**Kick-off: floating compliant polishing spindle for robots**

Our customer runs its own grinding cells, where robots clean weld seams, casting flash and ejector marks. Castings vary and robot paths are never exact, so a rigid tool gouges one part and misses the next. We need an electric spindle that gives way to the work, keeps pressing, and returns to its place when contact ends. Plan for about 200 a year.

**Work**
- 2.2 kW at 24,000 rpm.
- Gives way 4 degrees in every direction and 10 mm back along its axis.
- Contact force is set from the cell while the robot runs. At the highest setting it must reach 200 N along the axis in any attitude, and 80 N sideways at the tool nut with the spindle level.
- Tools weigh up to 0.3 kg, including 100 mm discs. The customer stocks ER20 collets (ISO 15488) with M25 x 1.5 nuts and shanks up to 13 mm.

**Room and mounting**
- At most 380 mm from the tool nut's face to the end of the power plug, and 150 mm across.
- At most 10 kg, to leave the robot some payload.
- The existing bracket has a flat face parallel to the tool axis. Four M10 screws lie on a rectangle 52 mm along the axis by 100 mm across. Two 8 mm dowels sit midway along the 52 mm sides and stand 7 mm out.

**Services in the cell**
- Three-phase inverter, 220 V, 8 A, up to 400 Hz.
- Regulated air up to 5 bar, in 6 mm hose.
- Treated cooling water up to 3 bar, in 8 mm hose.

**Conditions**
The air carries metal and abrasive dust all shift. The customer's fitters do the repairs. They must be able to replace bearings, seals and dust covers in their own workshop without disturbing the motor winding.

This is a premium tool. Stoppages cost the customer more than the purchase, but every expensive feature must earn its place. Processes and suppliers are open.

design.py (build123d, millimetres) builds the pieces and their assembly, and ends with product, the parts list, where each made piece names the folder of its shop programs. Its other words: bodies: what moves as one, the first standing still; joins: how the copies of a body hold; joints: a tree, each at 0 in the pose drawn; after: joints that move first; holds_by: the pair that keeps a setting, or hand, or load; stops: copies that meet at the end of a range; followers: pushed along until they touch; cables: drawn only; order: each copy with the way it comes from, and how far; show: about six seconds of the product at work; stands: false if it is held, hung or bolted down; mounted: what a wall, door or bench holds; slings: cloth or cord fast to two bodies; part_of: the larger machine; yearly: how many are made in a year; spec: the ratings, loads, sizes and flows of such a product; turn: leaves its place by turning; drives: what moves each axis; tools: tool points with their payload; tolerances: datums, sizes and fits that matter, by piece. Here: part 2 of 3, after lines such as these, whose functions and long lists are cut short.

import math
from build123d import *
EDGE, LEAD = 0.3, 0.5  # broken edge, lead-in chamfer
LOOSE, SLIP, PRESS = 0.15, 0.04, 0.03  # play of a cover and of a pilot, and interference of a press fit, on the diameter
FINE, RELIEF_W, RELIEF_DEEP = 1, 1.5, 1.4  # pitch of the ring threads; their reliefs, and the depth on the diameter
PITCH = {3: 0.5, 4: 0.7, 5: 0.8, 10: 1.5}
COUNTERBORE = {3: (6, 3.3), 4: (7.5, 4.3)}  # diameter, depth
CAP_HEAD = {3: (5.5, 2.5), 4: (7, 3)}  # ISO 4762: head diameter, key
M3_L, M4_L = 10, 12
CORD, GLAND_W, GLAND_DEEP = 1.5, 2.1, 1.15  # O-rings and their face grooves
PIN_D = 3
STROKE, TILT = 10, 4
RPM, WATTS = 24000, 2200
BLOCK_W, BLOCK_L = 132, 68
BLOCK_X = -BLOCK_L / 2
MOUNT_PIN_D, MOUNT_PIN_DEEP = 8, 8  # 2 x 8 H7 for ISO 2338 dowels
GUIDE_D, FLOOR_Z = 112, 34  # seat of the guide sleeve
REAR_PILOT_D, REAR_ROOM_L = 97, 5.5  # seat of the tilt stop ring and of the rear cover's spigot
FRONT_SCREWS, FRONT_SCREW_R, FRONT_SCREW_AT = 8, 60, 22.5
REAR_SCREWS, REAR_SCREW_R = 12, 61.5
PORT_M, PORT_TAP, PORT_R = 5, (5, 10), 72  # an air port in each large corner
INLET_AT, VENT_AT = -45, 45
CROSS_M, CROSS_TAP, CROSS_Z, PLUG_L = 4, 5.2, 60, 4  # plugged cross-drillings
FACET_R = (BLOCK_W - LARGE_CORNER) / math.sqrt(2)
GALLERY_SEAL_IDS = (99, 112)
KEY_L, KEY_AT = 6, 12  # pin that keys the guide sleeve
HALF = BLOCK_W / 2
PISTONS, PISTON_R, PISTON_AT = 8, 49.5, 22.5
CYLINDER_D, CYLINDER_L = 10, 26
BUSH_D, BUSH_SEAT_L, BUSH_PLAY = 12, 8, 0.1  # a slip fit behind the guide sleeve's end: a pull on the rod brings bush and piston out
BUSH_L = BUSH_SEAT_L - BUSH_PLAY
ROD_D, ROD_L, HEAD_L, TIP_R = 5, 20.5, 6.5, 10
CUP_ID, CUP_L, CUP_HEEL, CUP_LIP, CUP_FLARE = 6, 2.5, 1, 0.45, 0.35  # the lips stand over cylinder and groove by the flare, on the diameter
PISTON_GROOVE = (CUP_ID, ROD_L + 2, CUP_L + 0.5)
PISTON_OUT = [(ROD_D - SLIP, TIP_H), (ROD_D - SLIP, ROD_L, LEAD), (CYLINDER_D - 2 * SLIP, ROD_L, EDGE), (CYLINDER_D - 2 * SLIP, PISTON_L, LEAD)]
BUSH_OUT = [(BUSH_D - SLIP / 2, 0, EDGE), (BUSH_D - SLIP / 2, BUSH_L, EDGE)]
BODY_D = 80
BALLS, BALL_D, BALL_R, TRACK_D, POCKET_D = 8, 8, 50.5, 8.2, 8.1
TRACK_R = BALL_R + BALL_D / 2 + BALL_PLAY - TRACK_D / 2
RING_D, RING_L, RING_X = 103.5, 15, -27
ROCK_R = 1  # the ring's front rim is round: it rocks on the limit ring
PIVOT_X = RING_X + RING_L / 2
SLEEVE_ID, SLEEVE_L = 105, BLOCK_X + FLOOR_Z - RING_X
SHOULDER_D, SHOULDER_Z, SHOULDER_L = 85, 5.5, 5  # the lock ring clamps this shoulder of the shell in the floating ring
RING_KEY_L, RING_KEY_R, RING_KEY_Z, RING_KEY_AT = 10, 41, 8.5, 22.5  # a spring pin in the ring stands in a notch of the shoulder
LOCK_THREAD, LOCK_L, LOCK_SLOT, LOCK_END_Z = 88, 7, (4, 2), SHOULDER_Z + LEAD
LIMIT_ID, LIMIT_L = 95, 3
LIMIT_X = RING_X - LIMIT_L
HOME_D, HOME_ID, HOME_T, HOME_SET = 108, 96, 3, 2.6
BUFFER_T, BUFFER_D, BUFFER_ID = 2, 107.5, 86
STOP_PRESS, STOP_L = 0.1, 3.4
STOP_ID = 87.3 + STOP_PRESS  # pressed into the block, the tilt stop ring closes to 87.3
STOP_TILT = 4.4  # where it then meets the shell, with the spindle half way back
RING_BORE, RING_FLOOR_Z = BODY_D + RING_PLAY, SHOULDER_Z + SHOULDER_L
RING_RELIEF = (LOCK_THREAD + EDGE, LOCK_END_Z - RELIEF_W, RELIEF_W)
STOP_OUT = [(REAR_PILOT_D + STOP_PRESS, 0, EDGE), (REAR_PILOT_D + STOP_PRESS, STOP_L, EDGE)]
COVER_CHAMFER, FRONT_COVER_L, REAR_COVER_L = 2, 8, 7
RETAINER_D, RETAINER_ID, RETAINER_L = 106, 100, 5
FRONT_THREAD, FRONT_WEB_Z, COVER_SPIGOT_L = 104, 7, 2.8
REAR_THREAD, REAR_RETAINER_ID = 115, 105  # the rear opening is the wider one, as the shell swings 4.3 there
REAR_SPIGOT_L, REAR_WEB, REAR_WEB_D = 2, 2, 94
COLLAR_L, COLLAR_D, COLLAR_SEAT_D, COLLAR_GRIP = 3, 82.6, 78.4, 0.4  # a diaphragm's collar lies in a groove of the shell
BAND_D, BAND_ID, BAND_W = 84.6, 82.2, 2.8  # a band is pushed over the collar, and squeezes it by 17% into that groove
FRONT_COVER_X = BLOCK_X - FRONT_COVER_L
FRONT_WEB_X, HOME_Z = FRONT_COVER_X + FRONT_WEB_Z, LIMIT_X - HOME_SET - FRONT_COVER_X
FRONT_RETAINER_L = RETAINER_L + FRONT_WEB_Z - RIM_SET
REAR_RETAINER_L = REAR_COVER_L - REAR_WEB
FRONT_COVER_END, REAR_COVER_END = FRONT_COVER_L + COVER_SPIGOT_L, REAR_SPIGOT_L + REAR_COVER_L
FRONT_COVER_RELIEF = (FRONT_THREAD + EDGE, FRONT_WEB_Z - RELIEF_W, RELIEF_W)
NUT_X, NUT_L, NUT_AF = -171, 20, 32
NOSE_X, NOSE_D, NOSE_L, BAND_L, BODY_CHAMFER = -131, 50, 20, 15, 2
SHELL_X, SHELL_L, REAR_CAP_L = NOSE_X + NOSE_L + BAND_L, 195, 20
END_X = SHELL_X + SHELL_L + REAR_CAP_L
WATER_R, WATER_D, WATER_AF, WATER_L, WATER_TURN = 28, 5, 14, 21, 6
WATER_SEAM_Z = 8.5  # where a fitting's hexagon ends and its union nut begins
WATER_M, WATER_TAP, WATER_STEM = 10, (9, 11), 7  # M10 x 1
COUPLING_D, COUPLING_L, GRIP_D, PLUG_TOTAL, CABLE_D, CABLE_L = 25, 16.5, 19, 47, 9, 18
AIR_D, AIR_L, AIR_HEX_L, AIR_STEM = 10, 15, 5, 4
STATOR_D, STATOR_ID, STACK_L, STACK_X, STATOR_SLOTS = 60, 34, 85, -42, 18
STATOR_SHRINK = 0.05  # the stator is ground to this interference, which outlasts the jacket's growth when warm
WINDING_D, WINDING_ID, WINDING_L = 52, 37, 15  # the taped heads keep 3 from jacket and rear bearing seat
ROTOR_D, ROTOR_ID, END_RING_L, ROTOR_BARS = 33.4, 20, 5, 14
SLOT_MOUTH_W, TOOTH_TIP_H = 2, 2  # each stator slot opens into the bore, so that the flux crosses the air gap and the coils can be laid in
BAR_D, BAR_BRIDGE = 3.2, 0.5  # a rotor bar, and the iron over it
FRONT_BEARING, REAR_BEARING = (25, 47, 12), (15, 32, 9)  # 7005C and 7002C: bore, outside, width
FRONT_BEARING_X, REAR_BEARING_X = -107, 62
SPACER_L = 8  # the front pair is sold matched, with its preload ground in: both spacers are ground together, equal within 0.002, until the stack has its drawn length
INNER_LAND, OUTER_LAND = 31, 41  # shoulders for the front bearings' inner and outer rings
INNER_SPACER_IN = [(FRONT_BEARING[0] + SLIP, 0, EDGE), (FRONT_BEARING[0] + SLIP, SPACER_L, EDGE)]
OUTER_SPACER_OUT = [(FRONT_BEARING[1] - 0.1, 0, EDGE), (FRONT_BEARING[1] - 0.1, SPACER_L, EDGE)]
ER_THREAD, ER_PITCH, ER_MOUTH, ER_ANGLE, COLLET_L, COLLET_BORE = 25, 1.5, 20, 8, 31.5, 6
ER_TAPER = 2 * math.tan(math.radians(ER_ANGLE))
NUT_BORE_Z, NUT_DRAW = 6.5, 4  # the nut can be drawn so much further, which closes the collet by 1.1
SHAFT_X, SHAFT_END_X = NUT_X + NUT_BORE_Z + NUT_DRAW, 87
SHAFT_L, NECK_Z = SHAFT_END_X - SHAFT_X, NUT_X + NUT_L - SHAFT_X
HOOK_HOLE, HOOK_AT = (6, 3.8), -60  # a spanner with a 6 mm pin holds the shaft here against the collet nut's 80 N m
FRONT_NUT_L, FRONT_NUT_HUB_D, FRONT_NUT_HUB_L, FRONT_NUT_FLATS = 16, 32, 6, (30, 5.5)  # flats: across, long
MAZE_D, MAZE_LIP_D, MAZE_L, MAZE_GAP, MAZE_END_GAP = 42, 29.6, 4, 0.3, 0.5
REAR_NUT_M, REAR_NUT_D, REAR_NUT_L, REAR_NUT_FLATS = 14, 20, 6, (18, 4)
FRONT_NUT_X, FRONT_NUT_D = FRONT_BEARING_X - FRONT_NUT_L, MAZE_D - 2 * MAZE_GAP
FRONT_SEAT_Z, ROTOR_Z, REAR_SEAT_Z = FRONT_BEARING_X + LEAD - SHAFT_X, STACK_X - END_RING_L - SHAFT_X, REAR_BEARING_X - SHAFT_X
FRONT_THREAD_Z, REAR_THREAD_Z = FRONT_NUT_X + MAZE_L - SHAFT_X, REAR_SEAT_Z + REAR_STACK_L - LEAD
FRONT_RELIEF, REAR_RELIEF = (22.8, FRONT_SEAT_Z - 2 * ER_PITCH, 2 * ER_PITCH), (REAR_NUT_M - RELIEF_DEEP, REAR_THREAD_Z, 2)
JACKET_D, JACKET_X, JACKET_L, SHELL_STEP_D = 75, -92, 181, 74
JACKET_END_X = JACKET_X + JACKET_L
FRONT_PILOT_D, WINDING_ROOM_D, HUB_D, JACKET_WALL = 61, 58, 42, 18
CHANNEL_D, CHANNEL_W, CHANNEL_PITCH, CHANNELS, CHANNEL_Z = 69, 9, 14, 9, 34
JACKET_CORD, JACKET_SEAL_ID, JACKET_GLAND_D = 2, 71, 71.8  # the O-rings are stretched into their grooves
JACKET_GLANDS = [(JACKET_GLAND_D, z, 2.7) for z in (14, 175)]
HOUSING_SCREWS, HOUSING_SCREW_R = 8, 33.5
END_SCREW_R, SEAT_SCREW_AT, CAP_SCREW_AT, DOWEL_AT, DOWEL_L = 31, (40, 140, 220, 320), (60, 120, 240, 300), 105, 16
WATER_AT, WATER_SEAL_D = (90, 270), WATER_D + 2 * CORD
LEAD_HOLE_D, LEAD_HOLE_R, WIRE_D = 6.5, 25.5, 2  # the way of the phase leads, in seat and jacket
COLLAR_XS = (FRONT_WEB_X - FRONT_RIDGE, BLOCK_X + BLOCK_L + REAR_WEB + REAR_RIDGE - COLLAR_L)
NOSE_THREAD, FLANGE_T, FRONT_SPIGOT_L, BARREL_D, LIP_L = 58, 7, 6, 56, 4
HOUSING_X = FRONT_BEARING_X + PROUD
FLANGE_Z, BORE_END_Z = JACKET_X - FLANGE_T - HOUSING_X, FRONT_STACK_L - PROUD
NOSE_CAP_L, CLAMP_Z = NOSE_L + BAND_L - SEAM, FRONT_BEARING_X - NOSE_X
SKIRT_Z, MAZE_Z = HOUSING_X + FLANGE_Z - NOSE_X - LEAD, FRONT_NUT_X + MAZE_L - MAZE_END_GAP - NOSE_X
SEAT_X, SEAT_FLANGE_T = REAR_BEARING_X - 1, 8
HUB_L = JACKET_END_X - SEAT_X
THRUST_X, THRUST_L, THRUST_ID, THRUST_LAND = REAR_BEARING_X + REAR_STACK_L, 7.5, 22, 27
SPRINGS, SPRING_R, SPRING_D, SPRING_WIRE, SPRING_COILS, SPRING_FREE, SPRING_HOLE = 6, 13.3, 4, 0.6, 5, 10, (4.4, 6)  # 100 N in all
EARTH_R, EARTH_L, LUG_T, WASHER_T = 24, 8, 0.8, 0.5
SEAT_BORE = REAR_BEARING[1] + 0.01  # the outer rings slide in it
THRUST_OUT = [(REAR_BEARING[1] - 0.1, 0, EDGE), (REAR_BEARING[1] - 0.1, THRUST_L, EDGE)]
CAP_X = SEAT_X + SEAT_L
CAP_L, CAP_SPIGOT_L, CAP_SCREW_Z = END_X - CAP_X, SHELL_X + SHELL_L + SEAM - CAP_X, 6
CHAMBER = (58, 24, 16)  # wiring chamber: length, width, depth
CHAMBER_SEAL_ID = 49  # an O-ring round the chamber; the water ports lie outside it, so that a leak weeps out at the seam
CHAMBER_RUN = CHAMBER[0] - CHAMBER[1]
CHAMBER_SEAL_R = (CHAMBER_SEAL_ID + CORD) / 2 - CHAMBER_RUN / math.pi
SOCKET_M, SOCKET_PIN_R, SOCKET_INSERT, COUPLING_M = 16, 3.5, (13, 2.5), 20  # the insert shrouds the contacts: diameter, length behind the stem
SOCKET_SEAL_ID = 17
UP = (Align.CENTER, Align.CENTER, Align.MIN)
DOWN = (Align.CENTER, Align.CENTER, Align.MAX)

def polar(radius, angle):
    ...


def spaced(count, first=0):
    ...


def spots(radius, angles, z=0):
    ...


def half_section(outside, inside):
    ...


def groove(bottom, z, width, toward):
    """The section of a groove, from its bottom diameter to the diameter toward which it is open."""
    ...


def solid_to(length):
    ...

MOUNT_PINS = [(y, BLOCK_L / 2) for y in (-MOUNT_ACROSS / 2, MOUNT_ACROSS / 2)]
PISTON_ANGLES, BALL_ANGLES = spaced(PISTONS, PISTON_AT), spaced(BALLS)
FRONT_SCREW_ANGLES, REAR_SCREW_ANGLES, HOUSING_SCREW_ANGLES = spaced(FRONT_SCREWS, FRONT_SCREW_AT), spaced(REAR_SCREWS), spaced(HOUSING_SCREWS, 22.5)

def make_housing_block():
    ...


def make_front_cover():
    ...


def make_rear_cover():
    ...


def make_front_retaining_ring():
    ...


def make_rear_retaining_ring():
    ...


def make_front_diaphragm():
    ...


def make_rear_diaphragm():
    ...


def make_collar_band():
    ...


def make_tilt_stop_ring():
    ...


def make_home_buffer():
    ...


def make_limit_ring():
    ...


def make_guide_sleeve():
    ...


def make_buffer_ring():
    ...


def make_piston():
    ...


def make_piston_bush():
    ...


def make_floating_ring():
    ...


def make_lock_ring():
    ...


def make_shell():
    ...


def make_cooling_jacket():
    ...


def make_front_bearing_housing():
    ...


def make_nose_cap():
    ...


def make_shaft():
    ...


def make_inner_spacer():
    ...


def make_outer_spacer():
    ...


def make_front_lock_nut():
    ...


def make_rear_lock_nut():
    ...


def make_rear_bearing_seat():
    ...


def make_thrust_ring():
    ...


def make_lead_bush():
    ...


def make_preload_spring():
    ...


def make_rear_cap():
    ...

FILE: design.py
# ================================================================ bought parts
def make_cap_screw(size, length):
    head, key = CAP_HEAD[size]
    with BuildPart() as screw:
        revolve(half_section([(size, -length, 0.12 * size), (size, 0), (head, 0), (head, size, 0.1 * size)], [(0, -length), (0, size)]), Axis.Z)
        with BuildSketch(Plane.XY.offset(size)):
            RegularPolygon(key / 2, 6, major_radius=False)
        extrude(amount=-0.55 * size, mode=Mode.SUBTRACT)
    return screw.part


def make_cross_plug():
    with BuildPart() as plug:
        revolve(half_section([(CROSS_M, -PLUG_L, 0.48), (CROSS_M, 0)], [(0, -PLUG_L), (0, 0)]), Axis.Z)
        with BuildSketch():
            RegularPolygon(1, 6, major_radius=False)
        extrude(amount=-1.5, mode=Mode.SUBTRACT)
    return plug.part


def make_dowel(length):
    with BuildPart() as pin:
        revolve(half_section([(PIN_D, 0, EDGE), (PIN_D, length, EDGE)], solid_to(length)), Axis.Z)
    return pin.part


def make_ring_key():
    """A slotted spring pin, as it sits in its hole."""
    with BuildPart() as pin:
        revolve(half_section([(PIN_D, 0, EDGE), (PIN_D, RING_KEY_L, EDGE)], [(1.8, 0), (1.8, RING_KEY_L)]), Axis.Z)
        Box(PIN_D, 0.2, RING_KEY_L, align=(Align.MIN, Align.CENTER, Align.MIN), mode=Mode.SUBTRACT)
    return pin.part


def make_guide_ball():
    with BuildPart() as ball:
        Sphere(BALL_D / 2)
    return ball.part


def make_o_ring(bore, cord=CORD):
    with BuildPart() as ring:
        Torus((bore + cord) / 2, cord / 2)
    return ring.part


def make_piston_seal():
    """A U-cup with its lips free; they face the air, toward the rear."""
    heel, outer, inner, middle = CYLINDER_D - EDGE, CYLINDER_D + CUP_FLARE, CUP_ID - CUP_FLARE, (CYLINDER_D - EDGE + CUP_ID) / 2
    with BuildPart() as seal:
        revolve(half_section([(heel, 0), (heel, CUP_HEEL), (outer, CUP_L), (outer - 2 * CUP_LIP, CUP_L), (middle + CUP_LIP, CUP_HEEL)],
                             [(CUP_ID, 0), (CUP_ID, CUP_HEEL), (inner, CUP_L), (inner + 2 * CUP_LIP, CUP_L), (middle - CUP_LIP, CUP_HEEL)]), Axis.Z)
    return seal.part


def make_chamber_o_ring():
    """An O-ring as it lies in its oval groove."""
    with BuildPart() as ring:
        with BuildSketch(mode=Mode.PRIVATE) as oval:
            SlotCenterToCenter(CHAMBER_RUN, 2 * CHAMBER_SEAL_R)
        path = oval.wire()
        with BuildSketch(Plane(origin=path @ 0, z_dir=path % 0)):
            Circle(CORD / 2)
        sweep(path=path)
    return ring.part


def make_bearing_ring(size, outer):
    """An angular contact bearing's outer ring with its two seals, or its inner ring with the balls."""
    bore, outside, width = size
    pitch, ball = (bore + outside) / 4, 0.29 * (outside - bore)
    land = 0.6 * ball
    with BuildPart() as ring:
        if outer:
            revolve(half_section([(outside, 0, LEAD), (outside, width, LEAD)], [(2 * pitch + land, 0), (2 * pitch + land, width)]), Axis.Z)
            with Locations((0, 0, width / 2)):
                Torus(pitch, ball / 2 + 0.01, mode=Mode.SUBTRACT)
            for z in (LEAD, width - 2 * LEAD):
                revolve(groove(2 * pitch - land + 0.2, z, LEAD, 2 * pitch + land), Axis.Z)
        else:
            revolve(half_section([(2 * pitch - land, 0), (2 * pitch - land, width)], [(bore, 0, LEAD), (bore, width, LEAD)]), Axis.Z)
            with Locations((0, 0, width / 2)):
                with PolarLocations(pitch, 12):
                    Sphere(ball / 2)
    return ring.part


def stator_slots():
    with BuildSketch(mode=Mode.PRIVATE) as slots:
        with PolarLocations((STATOR_ID + 10) / 2, STATOR_SLOTS):
            Trapezoid(4.6, 6, 80, rotation=90)
    return slots.sketch


def make_stator_core():
    with BuildPart() as core:
        revolve(half_section([(STATOR_D + STATOR_SHRINK, 0, LEAD), (STATOR_D + STATOR_SHRINK, STACK_L, LEAD)], [(STATOR_ID, 0), (STATOR_ID, STACK_L)]), Axis.Z)
        extrude(stator_slots(), STACK_L, mode=Mode.SUBTRACT)
        with PolarLocations(STATOR_ID / 2, STATOR_SLOTS):
            Box(2 * TOOTH_TIP_H, SLOT_MOUTH_W, STACK_L, align=UP, mode=Mode.SUBTRACT)
    return core.part


def make_stator_winding():
    with BuildPart() as winding:
        extrude(stator_slots(), STACK_L)
        for z, way in ((0, -1), (STACK_L, 1)):
            with BuildSketch(Plane.XZ) as head:
                with Locations(((WINDING_D + WINDING_ID) / 4, z + way * WINDING_L / 2)):
                    Rectangle((WINDING_D - WINDING_ID) / 2, WINDING_L)
                fillet(head.vertices().group_by(Axis.Y)[0 if way < 0 else -1], 2)
            revolve(axis=Axis.Z)
    return winding.part


def rotor_bars():
    with BuildSketch(mode=Mode.PRIVATE) as bars:
        with PolarLocations((ROTOR_D - BAR_D) / 2 - BAR_BRIDGE, ROTOR_BARS):
            Circle(BAR_D / 2)
    return bars.sketch


def make_rotor_core():
    with BuildPart() as core:
        with BuildSketch():
            Circle(ROTOR_D / 2)
            Circle(ROTOR_ID / 2, mode=Mode.SUBTRACT)
        extrude(amount=STACK_L)
        extrude(rotor_bars(), STACK_L, mode=Mode.SUBTRACT)
    return core.part


def make_rotor_cage():
    with BuildPart() as cage:
        extrude(rotor_bars(), STACK_L)
        for z in (-END_RING_L, STACK_L):
            revolve(half_section([(ROTOR_D - 0.4, z, EDGE), (ROTOR_D - 0.4, z + END_RING_L, EDGE)], [(ROTOR_ID + 0.6, z), (ROTOR_ID + 0.6, z + END_RING_L)]), Axis.Z)
    return cage.part


COLLET_FACE_D, COLLET_HEAD_D, COLLET_HEAD_L = 15, 19.6, 4  # the head is a 30 degree cone


def make_collet():
    gauge = SHAFT_X - NUT_X
    with BuildPart() as collet:
        revolve(half_section([(COLLET_FACE_D, 0), (COLLET_HEAD_D, COLLET_HEAD_L), (COLLET_HEAD_D, 4.6), (17.5, 4.6), (17.5, 6.8), (ER_MOUTH + ER_TAPER * (gauge - 6.8), 6.8),
                              (ER_MOUTH - ER_TAPER * (COLLET_L - gauge), COLLET_L, LEAD)], [(COLLET_BORE, 0, EDGE), (COLLET_BORE, COLLET_L)]), Axis.Z)
        for z, first in ((0, 0), (7.5, 30)):
            with Locations((0, 0, z)):
                with PolarLocations(0, 3, first, 180):
                    Box(ER_THREAD, 0.3, COLLET_L - 7.5, align=UP, mode=Mode.SUBTRACT)
    return collet.part


def make_collet_nut():
    with BuildPart() as nut:
        with BuildSketch():
            RegularPolygon(NUT_AF / 2, 6, major_radius=False)
        extrude(amount=NUT_L)
        revolve(half_section([(NUT_AF, 0), (NUT_AF + 6, 3), (NUT_AF + 6, NUT_L)],
                             [(COLLET_FACE_D, 0), (COLLET_HEAD_D + 1.15, COLLET_HEAD_L + 1), (COLLET_HEAD_D + 1.15, NUT_BORE_Z), (ER_THREAD, NUT_BORE_Z), (ER_THREAD, NUT_L, LEAD)]), Axis.Z, mode=Mode.INTERSECT)
    return nut.part


def make_water_fitting():
    with BuildPart() as fitting:
        revolve(half_section([(WATER_M, -WATER_STEM, LEAD), (WATER_M, 0), (WATER_AF - 0.2, 0), (WATER_AF - 0.2, WATER_L, LEAD)], [(0, -WATER_STEM), (0, WATER_L)]), Axis.Z)
        with BuildSketch(Plane.XY.offset(2)):
            RegularPolygon(WATER_AF / 2, 6, major_radius=False)
        extrude(amount=WATER_L - 5)
        revolve(half_section([(WATER_M, -WATER_STEM), (WATER_AF, 0), (WATER_AF, 2), (WATER_AF + 3, 3), (WATER_AF + 3, WATER_SEAM_Z - LEAD), (WATER_AF - 0.4, WATER_SEAM_Z),
                              (WATER_AF + 3, WATER_SEAM_Z + LEAD), (WATER_AF + 3, WATER_L - 4), (WATER_AF, WATER_L - 3), (WATER_AF, WATER_L)],
                             [(WATER_D, -WATER_STEM), (WATER_D, WATER_L - 6), (8.2, WATER_L - 6), (8.2, WATER_L)]), Axis.Z, mode=Mode.INTERSECT)
    return fitting.part


def make_air_fitting():
    with BuildPart() as fitting:
        with BuildSketch():
            RegularPolygon(AIR_D / 2, 6, major_radius=False, rotation=30)
        extrude(amount=AIR_HEX_L)
        revolve(half_section([(PORT_M, -AIR_STEM, LEAD), (PORT_M, 0), (AIR_D - 0.1, 0), (AIR_D - 0.1, AIR_L - 2.2, EDGE), (7.5, AIR_L - 2.2), (7.5, AIR_L - 1.2),
                              (AIR_D - 0.4, AIR_L - 1.2), (AIR_D - 0.4, AIR_L, EDGE)], [(0, -AIR_STEM), (0, AIR_L)]), Axis.Z)
        with Locations((0, 0, AIR_L)):
            CounterBoreHole(1.25, 3, AIR_L - 3)
    return fitting.part


def make_breather():
    with BuildPart() as breather:
        with BuildSketch():
            RegularPolygon(AIR_D / 2, 6, major_radius=False)
        extrude(amount=AIR_HEX_L)
        revolve(half_section([(PORT_M, -AIR_STEM, LEAD), (PORT_M, 0)], [(2.5, -AIR_STEM), (2.5, 0)]), Axis.Z)
        with Locations((0, 0, AIR_HEX_L)):
            CounterBoreHole(1.25, 3.5, 0.5)  # the sintered disc is not drawn
    return breather.part


SOCKET_PINS = spots(SOCKET_PIN_R, spaced(4, 0))
SOCKET_STEM = CAP_L - CHAMBER[2]


def make_power_socket():
    with BuildPart() as socket:
        revolve(half_section([(SOCKET_M, -SOCKET_STEM, LEAD), (SOCKET_M, 0), (22, 0), (22, 2), (COUPLING_M, 2), (COUPLING_M, 12, LEAD)],
                             [(0, -SOCKET_STEM), (0, 3), (15, 3), (15, 12, LEAD)]), Axis.Z)
        with Locations((0, 0, -SOCKET_STEM)):
            Cylinder(SOCKET_INSERT[0] / 2, SOCKET_INSERT[1], align=DOWN)
        with Locations(*SOCKET_PINS):
            Cylinder(1.25, 10, align=UP)
        with Locations((*polar(7.5, 45), 3)):
            Cylinder(1, 8, align=UP)  # key
    return socket.part


def make_power_plug():
    with BuildPart() as plug:
        revolve(half_section([(COUPLING_D, 0), (COUPLING_D, COUPLING_L), (GRIP_D, COUPLING_L), (GRIP_D, PLUG_TOTAL)],
                             [(22.4, 0), (22.4, 2.2), (COUPLING_M, 2.2), (COUPLING_M, 12), (14.8, 12), (14.8, 3.2), (0, 3.2), (0, PLUG_TOTAL - 14), (CABLE_D, PLUG_TOTAL - 14), (CABLE_D, PLUG_TOTAL)]), Axis.Z)
        with Locations(*SOCKET_PINS):
            Cylinder(1.25, 11, align=UP, mode=Mode.SUBTRACT)
        with Locations(polar(7.5, 45)):
            Cylinder(1.1, 12, align=UP, mode=Mode.SUBTRACT)  # keyway
    return plug.part


def make_earth_lug():
    with BuildPart() as lug:
        with BuildSketch():
            Circle(4)
            Rectangle(10, 3.6, align=(Align.MIN, Align.CENTER))
            Circle(2.15, mode=Mode.SUBTRACT)
        extrude(amount=LUG_T)
        with Locations((5, 0, 1.7)):
            Cylinder(1.6, 5, rotation=(0, 90, 0), align=UP)
    return lug.part


def make_toothed_washer():
    with BuildPart() as washer:
        with BuildSketch():
            Circle(4)
            Circle(2.15, mode=Mode.SUBTRACT)
        extrude(amount=WASHER_T)  # its teeth are not drawn
    return washer.part


# ================================================================ places
AXIS_Z = BLOCK_W / 2
SPINDLE = Location(Plane(origin=(0, 0, AXIS_Z), x_dir=(0, 1, 0), z_dir=(1, 0, 0)))
FLOOR_X, BLOCK_END_X = BLOCK_X + FLOOR_Z, BLOCK_X + BLOCK_L
PISTON_X = RING_X + RING_L
FRONT_BEARING_XS = (FRONT_BEARING_X, FRONT_BEARING_X + FRONT_BEARING[2] + SPACER_L)
REAR_BEARING_XS = (REAR_BEARING_X, REAR_BEARING_X + REAR_BEARING[2])
FORWARD = Rot(180, 0, 0)


def at(x, radius=0, angle=0):
    """The place at station x, turned about the spindle by angle and moved out by radius."""
    return SPINDLE * Rot(0, 0, angle) * Pos(radius, 0, x)


def point(x, y=0, z=0):
    return [x, y, AXIS_Z + z]


if __name__ == "__main__":
    m3_screw, m4_screw, cross_plug, ball = make_cap_screw(3, M3_L), make_cap_screw(4, M4_L), make_cross_plug(), make_guide_ball()
    piston, piston_seal, piston_bush, spring = make_piston(), make_piston_seal(), make_piston_bush(), make_preload_spring()
    jacket_seal, water_seal, water_fitting = make_o_ring(JACKET_GLAND_D, JACKET_CORD), make_o_ring(WATER_D), make_water_fitting()
    front_inner, front_outer = make_bearing_ring(FRONT_BEARING, False), make_bearing_ring(FRONT_BEARING, True)
    rear_inner, rear_outer = make_bearing_ring(REAR_BEARING, False), make_bearing_ring(REAR_BEARING, True)
    collar_band, toothed_washer = make_collar_band(), make_toothed_washer()
    assembly = Compound(children=[
        at(BLOCK_X) * make_housing_block(),  # Housing block-1
        at(FRONT_COVER_X) * make_front_cover(),  # Front cover-1
        at(BLOCK_END_X - REAR_SPIGOT_L) * make_rear_cover(),  # Rear cover-1
        at(FRONT_COVER_X - RETAINER_L) * make_front_retaining_ring(),  # Front retaining ring-1
        at(BLOCK_END_X + REAR_WEB) * make_rear_retaining_ring(),  # Rear retaining ring-1
        at(FRONT_WEB_X) * FORWARD * make_front_diaphragm(),  # Front diaphragm-1
        at(BLOCK_END_X + REAR_WEB) * make_rear_diaphragm(),  # Rear diaphragm-1
        *[at(x + (COLLAR_L - BAND_W) / 2) * collar_band for x in COLLAR_XS],  # Collar band
        at(BLOCK_END_X - REAR_ROOM_L) * make_tilt_stop_ring(),  # Tilt stop ring-1
        at(LIMIT_X - (HOME_SET + HOME_T) / 2) * make_home_buffer(),  # Home buffer-1
        at(LIMIT_X) * make_limit_ring(),  # Limit ring-1
        at(FLOOR_X - SLEEVE_L) * make_guide_sleeve(),  # Guide sleeve-1
        at(FLOOR_X - SLEEVE_L, GUIDE_D / 2, KEY_AT) * make_dowel(KEY_L),  # Sleeve key-1
        at(FLOOR_X - BUFFER_T) * make_buffer_ring(),  # Buffer ring-1
        *[at(FLOOR_X + BUSH_PLAY, PISTON_R, a) * Rot(0, 0, 90) * piston_bush for a in PISTON_ANGLES],  # Piston bush
        *[at(PISTON_X, PISTON_R, a) * piston for a in PISTON_ANGLES],  # Piston
        *[at(PISTON_X + PISTON_GROOVE[1], PISTON_R, a) * piston_seal for a in PISTON_ANGLES],  # Piston seal
        at(BLOCK_END_X - GLAND_DEEP / 2) * make_o_ring(GALLERY_SEAL_IDS[0]),  # Inner gallery O-ring-1
        at(BLOCK_END_X - GLAND_DEEP / 2) * make_o_ring(GALLERY_SEAL_IDS[1]),  # Outer gallery O-ring-1
        at(BLOCK_END_X, PORT_R, INLET_AT) * make_air_fitting(),  # Air fitting-1
        at(BLOCK_END_X, PORT_R, VENT_AT) * Rot(0, 0, -VENT_AT + 30) * make_breather(),  # Breather-1
        *[at(BLOCK_X + CROSS_Z, FACET_R, a) * Rot(0, 90, 0) * cross_plug for a in (INLET_AT, VENT_AT)],  # Cross plug
        *[at(FRONT_COVER_X + COUNTERBORE[4][1], FRONT_SCREW_R, a) * FORWARD * m4_screw for a in FRONT_SCREW_ANGLES],  # Front cover screw
        *[at(BLOCK_END_X + REAR_COVER_L - COUNTERBORE[3][1], REAR_SCREW_R, a) * m3_screw for a in REAR_SCREW_ANGLES],  # Rear cover screw
        at(RING_X) * make_floating_ring(),  # Floating ring-1
        at(RING_X + RING_KEY_Z, RING_KEY_R, RING_KEY_AT) * Rot(0, 90, 0) * make_ring_key(),  # Ring key-1
        at(RING_X + SHOULDER_Z - LOCK_L) * make_lock_ring(),  # Lock ring-1
        *[at(PIVOT_X, BALL_R, a) * ball for a in BALL_ANGLES],  # Guide ball
        at(SHELL_X, 0, RING_KEY_AT) * make_shell(),  # Shell-1
        at(JACKET_X) * make_cooling_jacket(),  # Cooling jacket-1
        *[at(JACKET_X + z + width / 2) * jacket_seal for _, z, width in JACKET_GLANDS],  # Jacket O-ring
        at(STACK_X) * make_stator_core(),  # Stator-1
        at(STACK_X) * make_stator_winding(),  # Stator winding-1
        at(HOUSING_X) * make_front_bearing_housing(),  # Front bearing housing-1
        *[at(HOUSING_X + FLANGE_Z + COUNTERBORE[3][1], HOUSING_SCREW_R, a) * FORWARD * m3_screw for a in HOUSING_SCREW_ANGLES],  # Housing screw
        at(NOSE_X) * make_nose_cap(),  # Nose cap-1
        *[at(x) * front_outer for x in FRONT_BEARING_XS],  # Front bearing outer ring
        *[at(x) * front_inner for x in FRONT_BEARING_XS],  # Front bearing inner ring
        *[at(x) * rear_outer for x in REAR_BEARING_XS],  # Rear bearing outer ring
        *[at(x) * rear_inner for x in REAR_BEARING_XS],  # Rear bearing inner ring
        at(FRONT_BEARING_X + FRONT_BEARING[2]) * make_outer_spacer(),  # Outer spacer-1
        at(FRONT_BEARING_X + FRONT_BEARING[2]) * make_inner_spacer(),  # Inner spacer-1
        at(SHAFT_X, 0, HOOK_AT) * make_shaft(),  # Shaft-1
        at(STACK_X) * make_rotor_core(),  # Rotor-1
        at(STACK_X) * make_rotor_cage(),  # Rotor cage-1
        at(FRONT_NUT_X) * make_front_lock_nut(),  # Front lock nut-1
        at(THRUST_X) * make_rear_lock_nut(),  # Rear lock nut-1
        at(NUT_X) * make_collet(),  # Collet-1
        at(NUT_X) * make_collet_nut(),  # Collet nut-1
        at(SEAT_X) * make_rear_bearing_seat(),  # Rear bearing seat-1
        at(THRUST_X) * make_thrust_ring(),  # Thrust ring-1
        *[at(THRUST_X + THRUST_L, SPRING_R, a) * spring for a in spaced(SPRINGS)],  # Preload spring
        at(CAP_X - (SEAT_FLANGE_T + DOWEL_L) / 2, END_SCREW_R, DOWEL_AT) * make_dowel(DOWEL_L),  # Seat dowel-1
        *[at(CAP_X - COUNTERBORE[4][1], END_SCREW_R, a) * m4_screw for a in SEAT_SCREW_AT],  # Seat screw
        *[at(x, WATER_R, a) * water_seal for x in (JACKET_END_X - GLAND_DEEP / 2, CAP_X + GLAND_DEEP / 2) for a in WATER_AT],  # Water O-ring
        at(JACKET_END_X - JACKET_WALL, LEAD_HOLE_R) * make_lead_bush(),  # Lead bush-1
        at(CAP_X, -EARTH_R) * make_earth_lug(),  # Earth lug-1
        at(CAP_X + LUG_T, -EARTH_R) * toothed_washer,  # Earth washer-1
        at(CAP_X + LUG_T + WASHER_T, -EARTH_R) * make_cap_screw(4, EARTH_L),  # Earth screw-1
        at(CAP_X) * make_rear_cap(),  # Rear cap-1
        at(CAP_X + GLAND_DEEP / 2) * make_chamber_o_ring(),  # Chamber O-ring-1
        at(END_X - GLAND_DEEP / 2) * make_o_ring(SOCKET_SEAL_ID),  # Socket O-ring-1
        *[at(CAP_X + CAP_SCREW_Z, END_SCREW_R, a) * toothed_washer for a in CAP_SCREW_AT],  # Cap washer
        *[at(CAP_X + CAP_SCREW_Z + WASHER_T, END_SCREW_R, a) * m4_screw for a in CAP_SCREW_AT],  # Cap screw
        *[at(END_X, WATER_R, a) * Rot(0, 0, -a - WATER_TURN) * water_fitting for a in WATER_AT],  # Water fitting
        at(END_X) * make_power_socket(),  # Power socket-1
        at(END_X) * make_power_plug(),  # Power plug-1
    ])


# ================================================================ product
def copies(name, count):
    return [f"{name}-{k + 1}" for k in range(count)]


def thread(male, d, pitch, start, end):
    return {"male": male, "d": d, "pitch": pitch, "from": [0, 0, start], "to": [0, 0, end]}


def made(name, material, finish, **more):
    return {name: {"folder": name.lower().replace(" ", "_"), "material": material, "finish": finish, **more}}


def put(names, way, travel):
    return {"put": [names] if isinstance(names, str) else names, "from": way, "travel": travel}


def fit(d, z, size, centre=(0, 0)):
    """The tolerance of a round face, by a point on its skin."""
    skin = polar(d / 2, 10)
    return {"at": [round(centre[0] + skin[0], 3), round(centre[1] + skin[1], 3), z], "size": size}


def face(d, z, within):
    """The tolerance of an end face from the first datum, by a point on it."""
    return {"at": fit(d, z, None)["at"], "place": within}


def fits(*features, seat=None):
    """seat: diameter and z of a point on the face from which the lengths are held."""
    return {"general": "ISO 2768-fH", **({"datums": [fit(*seat, None)["at"]]} if seat else {}), "features": list(features)}


def outward(angle):
    return [0, *polar(1, angle)]


ALUMINIUM, BLACK, STEEL = "aluminium 6061-T6", "#1f2423 anodised", "steel"
NOSE, TAIL, ALONG = [-1, 0, 0], [1, 0, 0], [1, 0, 0]
MOTOR = "frameless two-pole induction motor 60 x 34 x 85, 2.2 kW 220 V 8 A 400 Hz 24000 rpm, class F, heads taped with aramid paper and varnished"
FRONT_7005 = "sealed angular contact ball bearing 7005C 2RZ P4 25x47x12, greased, one of a matched back-to-back pair DB with 70 N preload"
REAR_7002 = "sealed angular contact ball bearing 7002C 2RZ P4 15x32x9, greased, one of a matched tandem pair DT"
TOOTHED_WASHER = {"bought": "serrated lock washer DIN 6798 A 4.3, A2", "material": "stainless steel 304", "finish": "stainless steel"}
PIVOT_BALLS = [f"Guide ball-{k + 1}" for k, a in enumerate(BALL_ANGLES) if a % 180 == 90]  # the two on the upright tilt axis
AIR_BAR, WATER_BAR = 5, 3
AIR_FORCE = round(PISTONS * math.pi * CYLINDER_D**2 / 4 * AIR_BAR / 10)  # 314 N along the spindle
SIDE_FORCE = round(AIR_FORCE * (RING_D / 2 - ROCK_R) / (PIVOT_X - NUT_X))  # 105 N at the nut rocks the ring on its rim
CONTACT_X = END_X - SOCKET_STEM - SOCKET_INSERT[1]
BEND_R = 3.2 * WIRE_D


def service_loop(centre, side, lift, pin):
    """A turn about centre (y, z) in the wiring chamber, then up to a pin of the socket: slack to lift the rear cap 45 mm for wiring."""
    away = math.copysign(1, centre[0])
    centre, pin = Vector(point(CONTACT_X - BEND_R, *centre)), Vector(point(CONTACT_X - BEND_R, *pin[:2]))
    spoke = (pin - centre).normalized().rotate(Axis.X, away * side * math.degrees(math.acos(BEND_R / (pin - centre).length))) * BEND_R
    run = (pin - centre - spoke).normalized()
    return [(centre + (lift, 0, side * BEND_R), (0, away, 0)), (centre + (lift / 2, away * BEND_R, 0), (0, 0, -side)), (centre + spoke, run),
            (pin - run * BEND_R, run), (pin + (BEND_R, 0, 0), ALONG)]


def lead(colour, way):
    return {"d": WIRE_D, "finish": f"{colour} plastic", "through": [["spindle", list(p), list(d)] for p, d in way]}


def phase_lead(colour, start, *loop):
    """From the winding's head through the lead bush into the wiring chamber."""
    y, z = LEAD_HOLE_R + start[0], start[1]
    head = (point(STACK_X + STACK_L + WINDING_L - LEAD, y - 1.5, z), ALONG)
    straight = [(point(x, y, z), ALONG) for x in (JACKET_END_X - JACKET_WALL, JACKET_END_X, CONTACT_X - 2 * BEND_R)]
    return lead(colour, [head, *straight, (point(CONTACT_X - BEND_R, y - BEND_R, z), (0, -1, 0)), *service_loop(*loop)])


product = {
    "name": "Floating compliant polishing spindle for a robot, 2.2 kW",
    "yearly": 200,
    "pieces": {
        **made("Housing block", ALUMINIUM, BLACK),
        **made("Front cover", ALUMINIUM, BLACK, threads=[thread(False, FRONT_THREAD, FINE, 0, FRONT_COVER_RELIEF[1])]),

        **made("Rear cover", ALUMINIUM, BLACK, threads=[thread(False, REAR_THREAD, FINE, REAR_COVER_END, REAR_COVER_END - REAR_RETAINER_L + RELIEF_W)]),
        **made("Front retaining ring", ALUMINIUM, BLACK, threads=[thread(True, FRONT_THREAD, FINE, FRONT_RETAINER_L, RETAINER_L + RELIEF_W)]),
        **made("Rear retaining ring", ALUMINIUM, BLACK, threads=[thread(True, REAR_THREAD, FINE, 0, REAR_RETAINER_L)]),
        **made("Front diaphragm", "rubber NBR", "#262221 rubber"),  # 50 Shore A
        **made("Rear diaphragm", "rubber NBR", "#262221 rubber"),
        **made("Collar band", ALUMINIUM, BLACK),
        **made("Tilt stop ring", "acetal (POM)", "black plastic"),
        **made("Home buffer", "rubber NBR", "black rubber"),  # 70 Shore A
        **made("Limit ring", "bearing steel 100Cr6", "blackened steel"),
        **made("Guide sleeve", "bearing steel 100Cr6", STEEL),
        **made("Buffer ring", "rubber NBR", "black rubber"),  # 90 Shore A
        **made("Piston", "stainless steel 420", "stainless steel"),
        **made("Piston bush", "phosphor bronze", "bronze"),
        **made("Floating ring", "case-hardening steel 16MnCr5", "blackened steel", threads=[thread(False, LOCK_THREAD, FINE, 0, RING_RELIEF[1])]),
        **made("Lock ring", "alloy steel 42CrMo4", "blackened steel", threads=[thread(True, LOCK_THREAD, FINE, 0, LOCK_L)]),
        **made("Shell", "stainless steel 304", "stainless steel"),
        **made("Cooling jacket", ALUMINIUM, "aluminium"),
        **made("Front bearing housing", "alloy steel 42CrMo4", STEEL, threads=[thread(True, NOSE_THREAD, FINE, 0, FLANGE_Z - RELIEF_W)]),
        **made("Nose cap", "stainless steel 303", "stainless steel", threads=[thread(False, NOSE_THREAD, FINE, SKIRT_Z, CLAMP_Z + RELIEF_W)]),
        **made("Shaft", "alloy steel 42CrMo4", STEEL, threads=[thread(True, ER_THREAD, ER_PITCH, 0, NECK_Z), thread(True, ER_THREAD, ER_PITCH, FRONT_THREAD_Z, FRONT_RELIEF[1]),
                                                                thread(True, REAR_NUT_M, FINE, REAR_THREAD_Z + 2, SHAFT_L)]),
        **made("Inner spacer", "alloy steel 42CrMo4", STEEL),
        **made("Outer spacer", "alloy steel 42CrMo4", STEEL),
        **made("Front lock nut", "alloy steel 42CrMo4", "blackened steel", threads=[thread(False, ER_THREAD, ER_PITCH, FRONT_NUT_L, MAZE_L)]),
        **made("Rear lock nut", "alloy steel 42CrMo4", "blackened steel", threads=[thread(False, REAR_NUT_M, FINE, 0, REAR_NUT_L)]),
        **made("Rear bearing seat", "stainless steel 303", "stainless steel"),
        **made("Thrust ring", "alloy steel 42CrMo4", STEEL),
        **made("Preload spring", "spring steel", STEEL),
        **made("Rear cap", ALUMINIUM, "aluminium"),
        **made("Lead bush", "PTFE", "white plastic"),
        # Screws, lock nuts, lock ring and nose cap take medium thread lock, the cross plugs thread sealant; earth screw and cap screws go in dry, on toothed washers.
        # Tracks, ball pockets, limit ring and piston tips are packed with lithium EP grease with MoS2, which the diaphragms keep in; cylinders and bushes take a light pneumatic grease.
        "Guide ball": {"bought": f"BALL {BALL_D}"},
        "Sleeve key": {"bought": f"ISO2338 {PIN_D}x{KEY_L}"},
        "Ring key": {"bought": f"slotted spring pin ISO 8752 {PIN_D}x{RING_KEY_L}", "material": "spring steel", "finish": "blackened steel"},
        "Seat dowel": {"bought": f"ISO2338 {PIN_D}x{DOWEL_L}"},
        "Cross plug": {"bought": f"ISO4026 M{CROSS_M}x{PLUG_L} A2", "finish": "stainless steel"},
        "Front cover screw": {"bought": f"ISO4762 M4x{M4_L} A2", "finish": "stainless steel"},
        "Rear cover screw": {"bought": f"ISO4762 M3x{M3_L} A2", "finish": "stainless steel"},
        "Housing screw": {"bought": f"ISO4762 M3x{M3_L} A2", "finish": "stainless steel"},
        "Seat screw": {"bought": f"ISO4762 M4x{M4_L} A2", "finish": "stainless steel"},
        "Cap screw": {"bought": f"ISO4762 M4x{M4_L} A2", "finish": "stainless steel"},
        "Earth screw": {"bought": f"ISO4762 M4x{EARTH_L} A2", "finish": "stainless steel"},
        "Piston seal": {"bought": f"low-friction pneumatic piston lip seal (U-cup) {CYLINDER_D}x{CUP_ID}x{CUP_L}, NBR 70 Shore A", "material": "rubber NBR", "finish": "black rubber"},
        "Inner gallery O-ring": {"bought": f"ORING {GALLERY_SEAL_IDS[0]}x{CORD}", "material": "rubber NBR"},
        "Outer gallery O-ring": {"bought": f"ORING {GALLERY_SEAL_IDS[1]}x{CORD}", "material": "rubber NBR"},
        "Jacket O-ring": {"bought": f"ORING {JACKET_SEAL_ID}x{JACKET_CORD}", "material": "rubber EPDM"},
        "Water O-ring": {"bought": f"ORING {WATER_D}x{CORD}", "material": "rubber EPDM"},
        "Chamber O-ring": {"bought": f"O-ring {CHAMBER_SEAL_ID} x {CORD}, laid in an oval groove", "material": "rubber EPDM", "finish": "black rubber"},
        "Socket O-ring": {"bought": f"ORING {SOCKET_SEAL_ID}x{CORD}", "material": "rubber EPDM"},
        # The masses of bought units are estimates from their sizes and materials.
        "Stator": {"bought": MOTOR, "material": "electrical steel M270-35A", "finish": "dark grey steel", "grams": 980},
        "Stator winding": {"bought": MOTOR, "material": "copper", "finish": "copper", "grams": 380},
        "Rotor": {"bought": MOTOR, "material": "electrical steel M270-35A", "finish": STEEL, "grams": 290},
        "Rotor cage": {"bought": MOTOR, "material": "copper", "finish": "copper", "grams": 130},
        "Front bearing outer ring": {"bought": FRONT_7005, "material": "bearing steel 100Cr6", "finish": STEEL, "grams": 52},
        "Front bearing inner ring": {"bought": FRONT_7005, "material": "bearing steel 100Cr6", "finish": STEEL, "grams": 26},
        "Rear bearing outer ring": {"bought": REAR_7002, "material": "bearing steel 100Cr6", "finish": STEEL, "grams": 20},
        "Rear bearing inner ring": {"bought": REAR_7002, "material": "bearing steel 100Cr6", "finish": STEEL, "grams": 10},
        "Collet": {"bought": "collet ER20 6 mm, ISO 15488", "material": "spring steel", "finish": "#1f2423 paint", "grams": 42},
        "Collet nut": {"bought": "collet nut ER20 M25x1.5, hexagon 32", "material": "alloy steel 42CrMo4", "finish": "#1f2423 paint", "grams": 75,
                       "threads": [thread(False, ER_THREAD, ER_PITCH, NUT_L, NUT_BORE_Z)]},
        "Water fitting": {"bought": "hose fitting M10x1 with union nut for 8 mm hose, sealed thread", "material": "brass C360", "finish": "#55555a paint", "grams": 24,
                          "threads": [thread(True, WATER_M, FINE, 0, -WATER_STEM)]},
        "Air fitting": {"bought": "push-in fitting M5 for 6 mm hose, sealed thread", "material": "brass C360", "finish": "nickel", "grams": 6,
                        "threads": [thread(True, PORT_M, PITCH[PORT_M], 0, -AIR_STEM)]},
        "Breather": {"bought": "flat sintered silencer M5", "material": "brass C360", "finish": "nickel", "grams": 4,
                     "threads": [thread(True, PORT_M, PITCH[PORT_M], 0, -AIR_STEM)]},
        "Power socket": {"bought": "keyed 4-pin panel socket 500 V 15 A, sealed, stem M16x1, with crimp contacts that click into its insert", "material": "zinc", "finish": "nickel", "grams": 18,
                         "threads": [thread(True, SOCKET_M, FINE, 0, -SOCKET_STEM), thread(True, COUPLING_M, FINE, 12, 2)]},
        "Power plug": {"bought": "keyed 4-pin cable plug 500 V 15 A, sealed, with coupling nut and cable clamp", "material": "zinc", "finish": "#5c5c62 paint", "grams": 45,
                       "threads": [thread(False, COUPLING_M, FINE, 2.2, 12)]},
        "Earth lug": {"bought": "ring terminal M4 for 1.5 mm2", "material": "copper", "finish": "tin"},
        "Earth washer": TOOTHED_WASHER,
        "Cap washer": TOOTHED_WASHER,
    },
    "tolerances": {
        "Housing block": fits(fit(GUIDE_D, FLOOR_Z / 2, "H7"), *[{"at": [MOUNT_PIN_DEEP / 2 - HALF, y, z], "size": "H7"} for y, z in MOUNT_PINS],
                              *[fit(d, FLOOR_Z + z, "H7", polar(PISTON_R, a)) for a in PISTON_ANGLES for d, z in ((BUSH_D, BUSH_L / 2), (CYLINDER_D, 2 * BUSH_L))],
                              fit(REAR_PILOT_D, BLOCK_L - REAR_ROOM_L / 2, "H7"), face(SLEEVE_ID, FLOOR_Z, 0.05), seat=(2 * FRONT_SCREW_R, 0)),
        "Piston bush": fits(fit(BUSH_OUT[0][0], BUSH_L / 2, "h7"), fit(ROD_D, BUSH_L / 2, "H7")),
        "Piston": fits(fit(PISTON_OUT[0][0], ROD_L / 2, "h6"), fit(PISTON_OUT[-1][0], ROD_L + 1, "h7"), fit(PISTON_GROOVE[0], PISTON_GROOVE[1] + 1, "h10")),
        "Guide sleeve": fits(fit(GUIDE_D - SLIP, SLEEVE_L / 2, "h6"), *[{"at": [*polar(TRACK_R + TRACK_D / 2, a), SLEEVE_L / 2], "size": "H7", "position": 0.02} for a in BALL_ANGLES],
                             face(GUIDE_D - 2, 0, 0.03), seat=(GUIDE_D - 2, SLEEVE_L)),
        "Limit ring": fits(fit(GUIDE_D - SLIP, LIMIT_L / 2, "h7"), face(SLEEVE_ID, 0, 0.03), seat=(SLEEVE_ID, LIMIT_L)),
        "Floating ring": fits(fit(RING_BORE, RING_L - 2, "JS7")),
        "Tilt stop ring": fits(fit(STOP_OUT[0][0], STOP_L / 2, "h8"), fit(STOP_ID, STOP_L / 2, "H9")),
        # The lengths of shell, jacket, front bearing housing, nose cap and bearing stack keep the front seam open by 0.05 at least, so that the nose cap always clamps the outer rings.
        "Shell": fits(fit(BODY_D, SHELL_L / 2, "h6"), fit(JACKET_D, SHELL_L / 2, "JS6"), face(BODY_D - 2, 0, 0.05), seat=((JACKET_D + SHELL_STEP_D) / 2, JACKET_END_X - SHELL_X)),
        "Cooling jacket": fits(fit(JACKET_D + PRESS, CHANNEL_Z - 5, "js6"), fit(STATOR_D, JACKET_L / 2, "JS6"), fit(FRONT_PILOT_D, FRONT_SPIGOT_L / 2, "H6"),
                               fit(HUB_D, JACKET_L - JACKET_WALL / 2, "H6"), face(JACKET_D - 3, 0, 0.05), seat=(JACKET_D - 3, JACKET_L)),
        "Front bearing housing": fits(fit(FRONT_BEARING[1], BORE_END_Z / 2, "H5"), fit(FRONT_PILOT_D - SLIP / 2, FLANGE_Z + FLANGE_T + FRONT_SPIGOT_L / 2, "js5"),
                                      face(OUTER_LAND + 3, BORE_END_Z, 0.05), seat=(JACKET_D - 3, FLANGE_Z + FLANGE_T)),
        "Nose cap": fits(fit(MAZE_D, CLAMP_Z - 5, "H9"), face(BODY_D - 2, NOSE_CAP_L, 0.05), seat=(MAZE_D + 3, CLAMP_Z)),
        "Inner spacer": fits(fit(INNER_SPACER_IN[0][0], SPACER_L / 2, "H8"), face(INNER_LAND - 3, SPACER_L, 0.005), seat=(INNER_LAND - 3, 0)),
        "Outer spacer": fits(fit(OUTER_SPACER_OUT[0][0], SPACER_L / 2, "h8"), face(OUTER_LAND + 3, SPACER_L, 0.005), seat=(OUTER_LAND + 3, 0)),
        "Rear bearing seat": fits(fit(SEAT_BORE, HUB_L / 2, [-0.006, 0]), fit(HUB_D - SLIP / 2, HUB_L / 2, "js5")),
        "Rear cap": fits(fit(BODY_D, CAP_L / 2, "h8")),
        "Thrust ring": fits(fit(THRUST_OUT[0][0], THRUST_L / 2, "h9")),
        "Shaft": fits(fit(FRONT_BEARING[0], FRONT_SEAT_Z + 6, [0, 0.006]), fit(ROTOR_ID + PRESS, ROTOR_Z + 6, "js5"), fit(REAR_BEARING[0], REAR_SEAT_Z + 6, [0, 0.005])),
    },
    "bodies": {
        "housing": ["Housing block-1"],
        "pivot balls": PIVOT_BALLS,  # all eight balls sit alike in the ring's pockets; two stand as a body here to give the second tilt axis
        "spindle": ["Floating ring-1", "Ring key-1", "Lock ring-1", *[b for b in copies("Guide ball", BALLS) if b not in PIVOT_BALLS], "Shell-1", "Cooling jacket-1", *copies("Jacket O-ring", 2),
                    "Stator-1", "Stator winding-1", "Front bearing housing-1", *copies("Housing screw", HOUSING_SCREWS), "Nose cap-1", "Outer spacer-1",
                    *copies("Front bearing outer ring", 2), *copies("Rear bearing outer ring", 2), "Rear bearing seat-1", "Thrust ring-1", *copies("Preload spring", SPRINGS),
                    "Seat dowel-1", *copies("Seat screw", 4), *copies("Water O-ring", 4), "Lead bush-1", "Earth lug-1", "Earth washer-1", "Earth screw-1", "Rear cap-1", *copies("Cap screw", 4),
                    *copies("Cap washer", 4), "Chamber O-ring-1", "Socket O-ring-1", *copies("Water fitting", 2), "Power socket-1", "Power plug-1",
                    "Front diaphragm-1", "Rear diaphragm-1", *copies("Collar band", 2)],
        "shaft": ["Shaft-1", *copies("Front bearing inner ring", 2), *copies("Rear bearing inner ring", 2), "Inner spacer-1", "Rotor-1", "Rotor cage-1",
                  "Front lock nut-1", "Rear lock nut-1", "Collet-1", "Collet nut-1"],
        **{f"piston {k}": [f"Piston-{k}", f"Piston seal-{k}"] for k in range(1, PISTONS + 1)},
    },
    "joins": [
        ["Ring key-1", "Floating ring-1", "press"],
        ["Collar band-1", "Front diaphragm-1", "press"],
        ["Collar band-2", "Rear diaphragm-1", "press"],
        # These three are shrunk on warm; the jacket also lies between the shell's step and the rear cap
        ["Cooling jacket-1", "Shell-1", "press"],
        ["Stator-1", "Cooling jacket-1", "press"],
        ["Rotor-1", "Shaft-1", "press"],
        ["Seat dowel-1", "Rear bearing seat-1", "press"],
        ["Tilt stop ring-1", "Housing block-1", "press"],
    ],
    # Slide and the two tilts are one ball guide, pushed home by the air pistons and moved by the work. Full tilt in any direction
    # needs the ring 3.5 to 6.4 back from home, which it takes by itself as it rocks on its rim; "after" sets it half way
    "joints": [
        {"name": "float", "type": "turn-slide", "on": "housing", "moves": "pivot balls", "at": point(PIVOT_X), "axis": ALONG, "about": [0, 1, 0],
         "range": {"slide": [0, STROKE], "turn": [-STOP_TILT, STOP_TILT]}, "after": {"float.slide": STROKE / 2}, "holds_by": "load"},
        {"name": "lean", "type": "hinge", "on": "pivot balls", "moves": "spindle", "at": point(PIVOT_X), "axis": [0, 0, 1],
         "range": [-STOP_TILT, STOP_TILT], "after": {"float.slide": STROKE / 2}, "holds_by": "load"},
        {"name": "spin", "type": "hinge", "on": "spindle", "moves": "shaft", "at": point(FRONT_BEARING_X), "axis": NOSE},
        *[{"name": f"piston {k + 1}", "type": "slide", "on": "housing", "moves": f"piston {k + 1}", "at": point(FLOOR_X, *polar(PISTON_R, a)), "axis": ALONG,
           "range": [-0.5, STROKE + 1], "holds_by": "load"} for k, a in enumerate(PISTON_ANGLES)],
    ],
    "stops": [{"joint": "float.slide", "at": 0, "between": ["Floating ring-1", "Limit ring-1"]}, {"joint": "float.slide", "at": STROKE, "between": ["Floating ring-1", "Buffer ring-1"]},
              *[{"joint": joint, "at": end, "between": ["Shell-1", "Tilt stop ring-1"]} for joint in ("float.turn", "lean") for end in (-STOP_TILT, STOP_TILT)]],
    "followers": [{"joint": f"piston {k}", "between": [f"Piston-{k}", "Floating ring-1"], "toward": -1} for k in range(1, PISTONS + 1)],
    # The diaphragms are rubber and roll in their folds; they stay slack over the whole travel
    "slings": [["Front diaphragm-1", "housing", "spindle"], ["Rear diaphragm-1", "housing", "spindle"]],
    "drives": [{"joint": "spin", "by": ["Stator-1", "Rotor-1"], "rated": 0.88, "peak": 1.3, "speed": RPM * 6, "brake": False}],
    "tools": [{"on": "Collet-1", "at": point(NUT_X), "payload_kg": 0.3}],
    # Supply: the cell's inverter, fused at 16 A and set to trip on 8 A overload, gives three phases of 220 V, 8 A (12 A peak), 0 to 400 Hz,
    # through the shielded cable 4 x 1.5 mm2 and the keyed 15 A plug. Three pins feed the stator by PTFE leads of 1 mm2; the fourth goes to
    # the earth screw on the rear bearing seat, whose bare faces and threads earth jacket, stator, shell and nose cap. The rear cap is earthed
    # by its bare joint face and the toothed washers of its four screws, and earths socket, plug and fittings through its bare threads.
    # The tool has no board, brake, encoder or sensor. The cell's stop button ramps the inverter down and then cuts its output.
    # The inverter starts locked to the slowest disc's speed and is freed only when the cell has checked the tool fitted.
    # Air of 0.5 to 5 bar at the push-in fitting gives 63 N a bar along the spindle, within about 15 N of drag from seals, balls and diaphragms;
    # nose down the floating weight adds 65 N, and nose up it takes as much off. Across the nut the spindle holds a third of what is left of
    # that force after the tool's end thrust: 21 N a bar in side work, and none once the ring is off its seat, where only the tilt stop ring guides it.
    # The high pressures are for burrs and mounted stones: on a 100 mm disc the motor carries about 70 N.
    # Water with a corrosion inhibitor, 3 to 5 l/min, enters at the lower rear fitting and leaves at the upper; the inverter runs only while it flows.
    # The leads lie over each other where their loops cross
    "cables": [
        {"d": CABLE_D, "finish": "black rubber", "through": [["spindle", point(END_X + PLUG_TOTAL - 14), ALONG], ["spindle", point(END_X + PLUG_TOTAL + CABLE_L), ALONG]]},
        phase_lead("brown", (-1.3, 0), (-12, 4.2), 1, -2.2, SOCKET_PINS[2]),
        phase_lead("black", (0.65, 1.15), (-9, 3), 1, 2.2, SOCKET_PINS[3]),
        phase_lead("grey", (0.65, -1.15), (-9, -3), -1, 0, SOCKET_PINS[1]),
        lead("green", [(point(CAP_X + 1.7, 10 - EARTH_R), (0, 1, 0)), *service_loop((13, -4.2), -1, -3, SOCKET_PINS[0])]),
    ],
    "order": [
        {"group": "rotating stack", "steps": [  # balanced as a unit; it comes out at the front once the nose cap is off, and all bearings come off it
            {"put": ["Shaft-1"]},
            put(["Rotor-1", "Rotor cage-1"], TAIL, 140),  # trued between centres before the bearings go on
            put(["Front bearing inner ring-2", "Front bearing outer ring-2"], NOSE, 90),
            put(["Inner spacer-1", "Outer spacer-1"], NOSE, 80),
            put(["Front bearing inner ring-1", "Front bearing outer ring-1"], NOSE, 70),
            put("Front lock nut-1", NOSE, 60),  # screwed over the nose thread, then onto its own
            put(["Rear bearing inner ring-1", "Rear bearing outer ring-1"], TAIL, 30),
            put(["Rear bearing inner ring-2", "Rear bearing outer ring-2"], TAIL, 20),
            put("Rear lock nut-1", TAIL, 10)]},
